**Product**
A six-way vacuum cross: one common cavity with six flanged ports on three perpendicular axes. One port is larger, for the pump.

**Who needs it and why**
Laboratories building ultra-high-vacuum systems. They join a pump to gauges, windows, valves and feedthroughs, and need one compact junction that survives repeated baking.

**Must mate with**
- ISO 3669 knife-edge flanges with 2 mm copper gaskets: one CF63 (pump), five CF40. The port opposite the pump is a CF40.

| mm | CF40 | CF63 |
|---|---|---|
| Outside x thickness | 70 x 12.7 | 114 x 17.5 |
| Bolt holes | 6 x 6.7 on 58.7 | 8 x 8.4 on 92.2 |
| Gasket recess | 48.3 | 82.5 |
| Knife-edge diameter | 41.9 | 77.2 |

**Targets**
- Face to face: at most 270 mm along the pump axis, 140 mm across.
- Instruments up to 110 mm across fit on neighbouring side ports together.
- At least 40 mm between those instruments and the back of each end flange, for hand and spanner.
- Mass: at most 3.5 kg.
- Conductance from the far port to the pump: at least 15 l/s for air.
- On each axis, one CF40 port takes its instrument at any angle.
- Axes square within 1 degree.

**Loads and environment**
- Carried by the pump flange alone. A valve and gauge put 100 N on the far port's face, also during bakes. Side instruments have their own supports.
- Pressure down to 1e-12 mbar inside, atmosphere outside.
- Bakes at up to 450 °C.
- Helium leakage under 1e-9 mbar l/s, the system's acceptance limit. Every closed joint can be leak-checked.
- Wiped with alcohol; vented with nitrogen.

**Business**
- 50 a year, made to order.
- Factory cost: at most 900 euros.

The designer's answer:

**What the brief fixes, and what it loads**

The sealing faces are standard, so my freedom lies in what joins them. Three loads matter.

- Sealing. I allow 350 N per mm of knife edge. That is 350 x π x 41.9 = 46 kN on a CF40 and 350 x π x 77.2 = 85 kN on the CF63.
- Hanging weight. The brief asks for 100 N on the far port. The lever to the tube joint in the pump flange is 231.5 mm, so the moment is 23.2 Nm. The cross's own weight adds about 2.3 Nm.
- Atmosphere. On a 42.4 mm tube with a 2 mm wall the hoop stress is 0.1 x 21.2 / 2 = 1.1 MPa, which decides nothing.

**One tube size for six ports**

The tube has to end inside the CF40 knife circle of 41.9, which caps its size. Conductance sets the lower limit. Stock 33.7 x 2 tube has a 29.7 mm bore and gives about 11 l/s over a 240 mm run, including its entry: too little. Stock 42.4 x 2 fits once its end is turned down a little, and has a 38.4 mm bore. The tube gives 12.1 x 3.84³ / 24 = 28.5 l/s and its entry 134 l/s, so together they pass about 23 l/s.

The pump arm could be wider, with a cone down to the others. That adds a piece and a weld for flow the brief doesn't need. I bore the CF63 flange for the small tube instead.

**Making the middle**

A block milled from solid is the obvious alternative. For two 110 mm instruments to sit on neighbouring faces, the block must be more than 110 mm a side. Even with three 38.4 mm bores through it, that is about 8 kg of steel.

A straight run tube with four branches set into its side also fails. Each 38.4 mm opening reaches 65 degrees round the tube from its own axis, and only 45 degrees are available before the next opening. Nothing would be left to join the two halves.

So there are six separate arms, each cut at its inner end by four 45 degree planes through the centre. Equal tubes then meet along flat mitres, in twelve seams. Stock tube and plain cuts also serve the cost aim at 50 a year, when dies or casting patterns would not pay.

**How long the arms are**

Side faces must stand more than 55 mm from the centre, or neighbouring instruments collide. I set them at 63. That leaves 29.1 mm between a side flange's back and the run's tube, enough for nuts. A 35 mm M6 bolt cannot enter from there, so it comes from the instrument's side.

The pump end needs 55 for the instrument, 40 for the hand and 17.5 for the flange: 112.5 mm. I use 120 on both ends of the run. More would cost conductance.

**Ports that turn**

One-piece flanges offer only 60 degree steps. Making all five CF40 ports rotatable would be convenient, but each then needs two turned pieces instead of one. The cost aim decides: one on each axis, at the bottom, rear and far end. Top, front and pump flanges are fixed.

A rotatable port splits into a knife insert, welded to the tube, and a loose bolt ring. The ring's 48.3 mm pocket runs on the 48.1 mm insert and also forms the gasket recess ahead of it. A rib in the ring, 5.5 mm thick, pulls on the insert's back, 7.2 mm under the face.

The rib's bore is 43.2, which passes the 42.4 tube. The contact between diameters 43.2 and 47.6 is 314 mm², so 46 kN gives 147 MPa. Against about 170 MPa yield for 304L that is too close. 316LN, at about 280 MPa, leaves a factor of 1.9 when cold, so all flange pieces are 316LN. The tubes are 304L, which is low in carbon for welding.

**Welds that trap no gas**

An outside weld would leave the seat's crevice open to the vacuum, where it would release gas for days. I weld inside. Each tube end stops against a shoulder, 4.8 mm under the CF40 face and 8.5 mm under the CF63 face. A lip with a 1.5 mm land is fused to it without filler, at least 1.5 mm deep. The crevice then vents to the air.

The pump weld carries everything. As a ring from 38.4 to 41.4 mm its section modulus is 1810 mm³, so 25.5 Nm gives 14 MPa. Four short stitches on the flange's back add support, with gaps that keep the seat vented.

Each arm ends in a turned spigot, 0.1 mm under its seat, so the drawn tube's outside tolerance does not affect the fit. The spigot is 41.4 mm for CF40 and 41.9 mm for CF63. The larger one won't enter a CF40 seat, so the two run arms can't be swapped.

**Processes and what they ask**

- Arms: turn the spigot, part off, polish as straight tube, then mill the four mitres in one holding.
- Flanges: turn from 316LN bar, then drill and groove in one milling set-up. The knife's outer flank flattens to 5 degrees over its last 1 mm, so a small boring tool can finish the corner. The gasket does not reach that deep.
- Inserts and rings: turned; the rings are also drilled and grooved.

Two leak-check grooves, 0.5 mm deep, cross each face between bolt holes. They carry helium to the gasket's rim and stay above the knife tip, which lies 0.65 mm down.

**Bought parts**

None stay in the cross. The installer supplies gaskets, M6 and M8 bolts, nuts and washers.

**Order of assembly**

1. Degrease. Clamp the six arms in a three-axis jig and weld the mitres from inside under argon, through the open arms.
2. Touch up the polish and wash.
3. Slide the three rings on, pockets outward. They must go on before the inserts, which then hold them captive.
4. Seat and weld the inserts, then the top, front and pump flanges with their holes clocked. Stitch the pump flange's back.
5. Clean, leak-test, cap and bag.

**Check against the brief**

- Standard faces: met in the drawn sizes; gauge after welding.
- Face to face: met, 240 and 126 mm.
- Neighbouring instruments: met, faces at 63 mm against 55 needed.
- Hand room behind the end flanges: met, 47.5 mm at the pump and 52.3 mm at the far end.
- Mass: met, about 2.9 kg.
- Conductance: met by calculation, about 23 l/s.
- Any angle on each axis: met in the drawn sizes, by three loose rings with 0.2 mm of play; their turning is to be tested after welding.
- Squareness: to be tested; it rests on the jig.
- 100 N on the far port: to be tested. The pump weld's 14 MPa is far below 304L's proof stress at 450 °C, about 85 MPa, but the mitred junction is the weak place. I estimate local yielding from about 460 N cold and half that in a hot bake.
- 1e-12 mbar and helium leakage: to be tested.
- Leak-checking of closed joints: met, by the grooves.
- 450 °C bake: not shown. 316LN's proof stress is then about 130 MPa, so the rib's 147 MPa is too much unless the copper relaxes first. The load that remains must be worked out before release, and the rib's contact widened if it is still too high. Repeated bakes are then to be tested.
- Alcohol and nitrogen: met, as both steels and the copper gaskets withstand them.
- Cost: not costed, so the 900 euros are not shown; machining and welding must be quoted before release. Stock tube, plain mitres and only three rotatable ports serve it.

Other points remain. The ring may yield locally at its bolt holes, where the standard leaves little metal. That stays open: its bending under 46 kN has to be calculated, cold and hot, and if it yields the ring needs a stronger steel, since its outside sizes are fixed. A loose ring can cock when pushed along dry, and it turns only when unloaded. The insert's weld seam lies 4.5 mm from the knife tip, so the edge and the ring's turning are checked after welding.

design.py (build123d, millimetres) builds the pieces and their assembly, and ends with product, the parts list, where each made piece names the folder of its shop programs. Its other words: bodies: what moves as one, the first standing still; joins: how the copies of a body hold; joints: a tree, each at 0 in the pose drawn; holds_by: the pair that keeps a setting, or hand, or load; stops: copies that meet at the end of a range; order: each copy with the way it comes from, and how far; show: about six seconds of the product at work; stands: false if it is held, hung or bolted down; mounted: what a wall, door or bench holds; part_of: the larger machine; yearly: how many are made in a year; spec: the ratings, loads, sizes and flows of such a product.

FILE: design.py
"""Six-way CF reducing cross: five CF40 ports and one CF63 port on six mitred, welded tubes."""
from math import radians, tan
from types import SimpleNamespace

from build123d import *


TUBE_STEEL = "stainless steel 304L"
FLANGE_STEEL = "stainless steel 316LN"  # bears the gasket's load, and keeps its edge through a bake
TUBE_D = 42.4  # cold drawn, EN ISO 1127 D4/T4
TUBE_WALL = 2
TUBE_BORE = TUBE_D - 2 * TUBE_WALL
BRANCH = 63  # centre to face, short arms
RUN = 120  # centre to face, long arms

# Standard CF40 and CF63 sealing faces; depths count from the front face
CF40 = SimpleNamespace(d=70, thick=12.7, holes=6, hole_d=6.7, bolt_circle=58.7, recess_d=48.3, knife_d=41.9)
CF63 = SimpleNamespace(d=114, thick=17.5, holes=8, hole_d=8.4, bolt_circle=92.2, recess_d=82.5, knife_d=77.2)
KNIFE_DEPTH = 0.65
FLOOR_DEPTH = 1.2
OUTER_FLANK = 20  # degrees from the face
INNER_FLANK = 30  # degrees from the axis
ROOT_W, ROOT_SLOPE = 1, 5  # the flank flattens at the recess wall, deeper than the gasket goes
STEP_D, STEP = 69, 0.5  # sunk middle of the CF63 floor

# Each mouth narrows at 45 degrees to a lip, which is fused to the tube's end
CF40.mouth_d, CF63.mouth_d = 40, 42
CF40.shoulder, CF63.shoulder = 4.8, 8.5  # face to the tube's end, under the weld
LIP = 1.5  # land of the weld lip, and the least depth of its weld

# Each tube ends in a turned spigot; the two sizes keep the arms of the run from being swapped
CF40.seat_d, CF63.seat_d = 41.5, 42  # counterbore for the spigot
SEAT_PLAY = 0.1
SEAT_CHAMFER = 0.75  # clears the spigot's run-out
RUN_OUT = 0.5  # from the spigot to the flange's back

RIM_CHAMFER = 0.4
EDGE_BREAK = 0.25
RIM_GROOVE_R, RIM_GROOVE_DEPTH = 0.75, 0.3
LEAK_GROOVE_R, LEAK_GROOVE_DEPTH = 1.5, 0.5

# Rotatable flange: the ring's rib bears on the back of the insert
INSERT_D = CF40.recess_d - 0.2  # still runs in the ring's pocket after welding
POCKET_DEPTH = 7.2  # the rib begins near the ring's centre of gravity, so a loose ring hangs nearly square
RIB_BORE = TUBE_D + 0.8  # room for a loose ring to swing on the tube

SHORT_ARM = BRANCH - CF40.shoulder
LONG_ARM = RUN - CF40.shoulder
REDUCER_ARM = RUN - CF63.shoulder

CENTRE = Vector(0, 0, BRANCH)
WAYS = {"top": Vector(0, 0, 1), "front": Vector(0, -1, 0), "bottom": Vector(0, 0, -1),
        "rear": Vector(0, 1, 0), "end": Vector(1, 0, 0), "pump": Vector(-1, 0, 0)}
BRANCHES = ["top", "front", "bottom", "rear"]
FIXED = ["top", "front"]
ROTATABLE = ["bottom", "rear", "end"]  # one on each axis
REACH = {port: BRANCH if port in BRANCHES else RUN for port in WAYS}


def flank_point(cf, d):
    """Radius and height of the knife's outer flank at diameter d."""
    return d / 2, -KNIFE_DEPTH - (d - cf.knife_d) / 2 * tan(radians(OUTER_FLANK))


def recess_mouth(cf):
    """Half section of the chamfer that leads the gasket into its recess."""
    wall = cf.recess_d / 2
    return [(wall + EDGE_BREAK, 0), (wall, -EDGE_BREAK)]


def recess_root(cf):
    """Half section from the foot of the recess wall to the foot of the outer flank."""
    r, z = flank_point(cf, cf.recess_d - 2 * ROOT_W)
    return [(r + ROOT_W, z - ROOT_W * tan(radians(ROOT_SLOPE))), (r, z)]


def throat(cf):
    """Half section from the knife's tip over floor and mouth to the back of the weld lip."""
    tip, mouth, bore = cf.knife_d / 2, cf.mouth_d / 2, TUBE_BORE / 2
    floor, lip = -FLOOR_DEPTH, LIP - cf.shoulder
    points = [(tip, -KNIFE_DEPTH), (tip - (FLOOR_DEPTH - KNIFE_DEPTH) * tan(radians(INNER_FLANK)), floor)]
    if cf is CF63:
        points += [(STEP_D / 2, floor), (STEP_D / 2 - STEP, floor - STEP)]
        floor -= STEP
    return points + [(mouth + EDGE_BREAK, floor), (mouth, floor - EDGE_BREAK),
                     (mouth, lip + mouth - bore), (bore, lip), (bore, -cf.shoulder)]


def tube_seat(cf, back, lead):
    """Half section of the counterbore, from the shoulder over its lead-in to the back face."""
    seat = cf.seat_d / 2
    return [(seat, -cf.shoulder), (seat, lead - back), (seat + lead, -back)]


def spigot(cf, end=0):
    """Half section of a tube's turned end, from its end face to the polished outside."""
    r, root = (cf.seat_d - SEAT_PLAY) / 2, end - (cf.thick - cf.shoulder - RUN_OUT)
    return [(r - EDGE_BREAK, end), (r, end - EDGE_BREAK), (r, root), (TUBE_D / 2, root - (TUBE_D / 2 - r))]


def bolt_holes(cf):
    """The holes straddle the leak-check grooves, which lie along x."""
    return PolarLocations(cf.bolt_circle / 2, cf.holes, start_angle=180 / cf.holes)


def flange_disc(cf):
    """Disc with rim groove, bolt holes and leak-check grooves; its face is z = 0."""
    with BuildPart() as disc:
        with BuildSketch():
            Circle(cf.d / 2)
            with bolt_holes(cf):
                Circle(cf.hole_d / 2, mode=Mode.SUBTRACT)
        extrude(amount=-cf.thick)
        hole_edges, rim_edges = disc.edges().filter_by(GeomType.CIRCLE).group_by(SortBy.RADIUS)
        chamfer(rim_edges, RIM_CHAMFER)
        chamfer(hole_edges, EDGE_BREAK)
        with Locations((0, 0, -cf.thick / 2)):
            Torus(cf.d / 2 + RIM_GROOVE_R - RIM_GROOVE_DEPTH, RIM_GROOVE_R, mode=Mode.SUBTRACT)
        with Locations((0, 0, LEAK_GROOVE_R - LEAK_GROOVE_DEPTH)):
            Cylinder(LEAK_GROOVE_R, cf.d, rotation=(0, -90, 0), mode=Mode.SUBTRACT)
    return disc.part


def knife_flange(cf):
    """One-piece flange: gasket recess, knife edge, weld lip and tube seat."""
    with BuildPart() as flange:
        add(flange_disc(cf))
        with BuildSketch(Plane.XZ):
            with BuildLine():
                Polyline((0, 0), *recess_mouth(cf), *recess_root(cf), *throat(cf),
                         *tube_seat(cf, cf.thick, SEAT_CHAMFER), (0, -cf.thick), close=True)
            make_face()
        revolve(axis=Axis.Z, mode=Mode.SUBTRACT)
    return flange.part


def mitred_tube(length, cf):
    """Tube along z with a spigot for its flange, and four 45 degree mitres through the centre of the cross."""
    with BuildPart() as tube:
        with BuildSketch(Plane.XZ):
            with BuildLine():
                Polyline((TUBE_BORE / 2, 0), (TUBE_BORE / 2, length), *spigot(cf, length), (TUBE_D / 2, 0), close=True)
            make_face()
        revolve(axis=Axis.Z)
        for side in [(1, 0), (0, 1), (-1, 0), (0, -1)]:
            split(bisect_by=Plane(origin=(0, 0, 0), z_dir=(*side, 1)))
    return tube.part


def make_short_arm():
    return mitred_tube(SHORT_ARM, CF40)


def make_long_arm():
    return mitred_tube(LONG_ARM, CF40)


def make_reducer_arm():
    return mitred_tube(REDUCER_ARM, CF63)


def make_reducing_flange():
    return knife_flange(CF63)


def make_fixed_flange():
    return knife_flange(CF40)


def make_knife_insert():
    with BuildPart() as insert:
        with BuildSketch(Plane.XZ):
            with BuildLine():
                Polyline(flank_point(CF40, INSERT_D), *throat(CF40), *tube_seat(CF40, POCKET_DEPTH, EDGE_BREAK),
                         (INSERT_D / 2, -POCKET_DEPTH), close=True)
            make_face()
        revolve(axis=Axis.Z)
        chamfer(insert.faces().sort_by(Axis.Z)[0].outer_wire().edges(), EDGE_BREAK)
    return insert.part


def make_bolt_ring():
    with BuildPart() as ring:
        add(flange_disc(CF40))
        CounterSinkHole(CF40.recess_d / 2, CF40.recess_d / 2 + EDGE_BREAK, POCKET_DEPTH, counter_sink_angle=90)
        Hole(RIB_BORE / 2)
        back_edges = ring.faces().sort_by(Axis.Z)[0].edges()
        chamfer(back_edges.sort_by(SortBy.RADIUS)[-2], EDGE_BREAK)  # spares the polished tube
    return ring.part


def point(port, distance):
    return CENTRE + WAYS[port] * distance


def place(port, distance=0):
    """On a port's axis, z outward. Leak grooves follow the run on the branches and stand upright on the run."""
    return Plane(point(port, distance), x_dir=(1, 0, 0) if port in BRANCHES else (0, 0, 1), z_dir=WAYS[port]).location


if __name__ == "__main__":
    short_arm, fixed_flange = make_short_arm(), make_fixed_flange()
    knife_insert, bolt_ring = make_knife_insert(), make_bolt_ring()
    assembly = Compound(children=[
        place("pump") * make_reducer_arm(),  # Reducer arm-1
        place("end") * make_long_arm(),  # Long arm-1
        *[place(port) * short_arm for port in BRANCHES],  # Short arm
        place("pump", RUN) * make_reducing_flange(),  # Reducing flange-1
        *[place(port, BRANCH) * fixed_flange for port in FIXED],  # Fixed flange
        *[place(port, REACH[port]) * knife_insert for port in ROTATABLE],  # Knife insert
        *[place(port, REACH[port]) * bolt_ring for port in ROTATABLE],  # Bolt ring
    ])


def copies(piece, ports):
    return {port: f"{piece}-{n}" for n, port in enumerate(ports, 1)}


ARMS = {"pump": "Reducer arm-1", **copies("Short arm", BRANCHES), "end": "Long arm-1"}
KNIVES = {**copies("Knife insert", ROTATABLE), **copies("Fixed flange", FIXED), "pump": "Reducing flange-1"}
RINGS = copies("Bolt ring", ROTATABLE)
TRAVEL = {port: REACH[port] - CF40.thick - TUBE_D / 2 for port in RINGS}  # an unbolted ring slides back to the junction

product = {
    "name": "Six-way CF reducing cross",
    "yearly": 50,
    "part_of": "ultra-high-vacuum system",
    "stands": False,
    "mounted": [KNIVES["pump"]],  # bolted to a pump or chamber
    "pieces": {
        "Reducer arm": {"folder": "reducer_arm", "material": TUBE_STEEL, "finish": "polished stainless steel"},
        "Long arm": {"folder": "long_arm", "material": TUBE_STEEL, "finish": "polished stainless steel"},
        "Short arm": {"folder": "short_arm", "material": TUBE_STEEL, "finish": "polished stainless steel"},
        "Reducing flange": {"folder": "reducing_flange", "material": FLANGE_STEEL, "finish": "stainless steel"},
        "Fixed flange": {"folder": "fixed_flange", "material": FLANGE_STEEL, "finish": "stainless steel"},
        "Knife insert": {"folder": "knife_insert", "material": FLANGE_STEEL, "finish": "stainless steel"},
        "Bolt ring": {"folder": "bolt_ring", "material": FLANGE_STEEL, "finish": "stainless steel"},
    },
    "bodies": {"cross": [*ARMS.values(), *KNIVES.values()], **{f"{port} ring": [RINGS[port]] for port in RINGS}},
    # TIG on the vacuum side, without filler, fused 1.5 deep or more: twelve mitre seams, then each tube's end
    # The CF63 carries the cross: four stitches of 316L on its back, leg 2 and 12 long, leave the seat vented
    # No beads are drawn
    "joins": [[ARMS[a], ARMS[b], "weld"] for a in ARMS for b in ARMS if a < b and WAYS[a].dot(WAYS[b]) == 0]
             + [[KNIVES[port], ARMS[port], "weld"] for port in KNIVES],
    # A ring is loose until the installer's bolts clamp it on its insert
    # Each range holds with the other rings seated: two rings drawn far back meet each other first
    "joints": [{"name": port, "type": "turn-slide", "on": "cross", "moves": f"{port} ring", "holds_by": "hand",
                "at": point(port, REACH[port]), "axis": -WAYS[port], "range": [0, TRAVEL[port]]} for port in RINGS],
    "stops": [{"joint": f"{port}.slide", "at": 0, "between": [RINGS[port], KNIVES[port]]} for port in RINGS]
             + [{"joint": f"{port}.slide", "at": TRAVEL[port], "between": [RINGS[port], ARMS["top" if port == "end" else "end"]]}
                for port in RINGS],
    "order": [{"put": [stage[port]], "from": WAYS[port], "travel": 30} for stage in (ARMS, RINGS, KNIVES) for port in stage],
    "show": [{"move": {f"{port}.slide": TRAVEL[port] / 2 for port in RINGS}, "seconds": 2},
             {"move": {f"{port}.turn": 360 / CF40.holes for port in RINGS}, "seconds": 2},
             {"move": {f"{port}.slide": 0 for port in RINGS}, "seconds": 2}],
    "spec": {
        "size": [2 * RUN, 2 * BRANCH, 2 * BRANCH],
        "grams": 2900,
        "mates": [[RINGS.get(port, KNIVES[port]), "CF63 flange" if port == "pump" else "CF40 flange",
                   point(port, REACH[port]), WAYS[port]] for port in WAYS],
        "vacuum": [*ARMS.values(), *KNIVES.values()],
        "mbar": 1e-12,
        "bake_c": 450,
        "range_c": [-200, 450],
        # Gas is pumped from each small port to the large one; the pressure counts from the atmosphere's
        "flows": [{"of": "vacuum", "bar": -1, "in": point(port, REACH[port] - 3), "out": point("pump", RUN - 3), "bore": TUBE_BORE}
                  for port in FIXED + ROTATABLE],
        # A valve and gauge of 10 kg hang on the far end
        "loads": [{"on": KNIVES["end"], "newtons": 100, "way": [0, 0, -1], "at": point("end", RUN)}],
    },
}
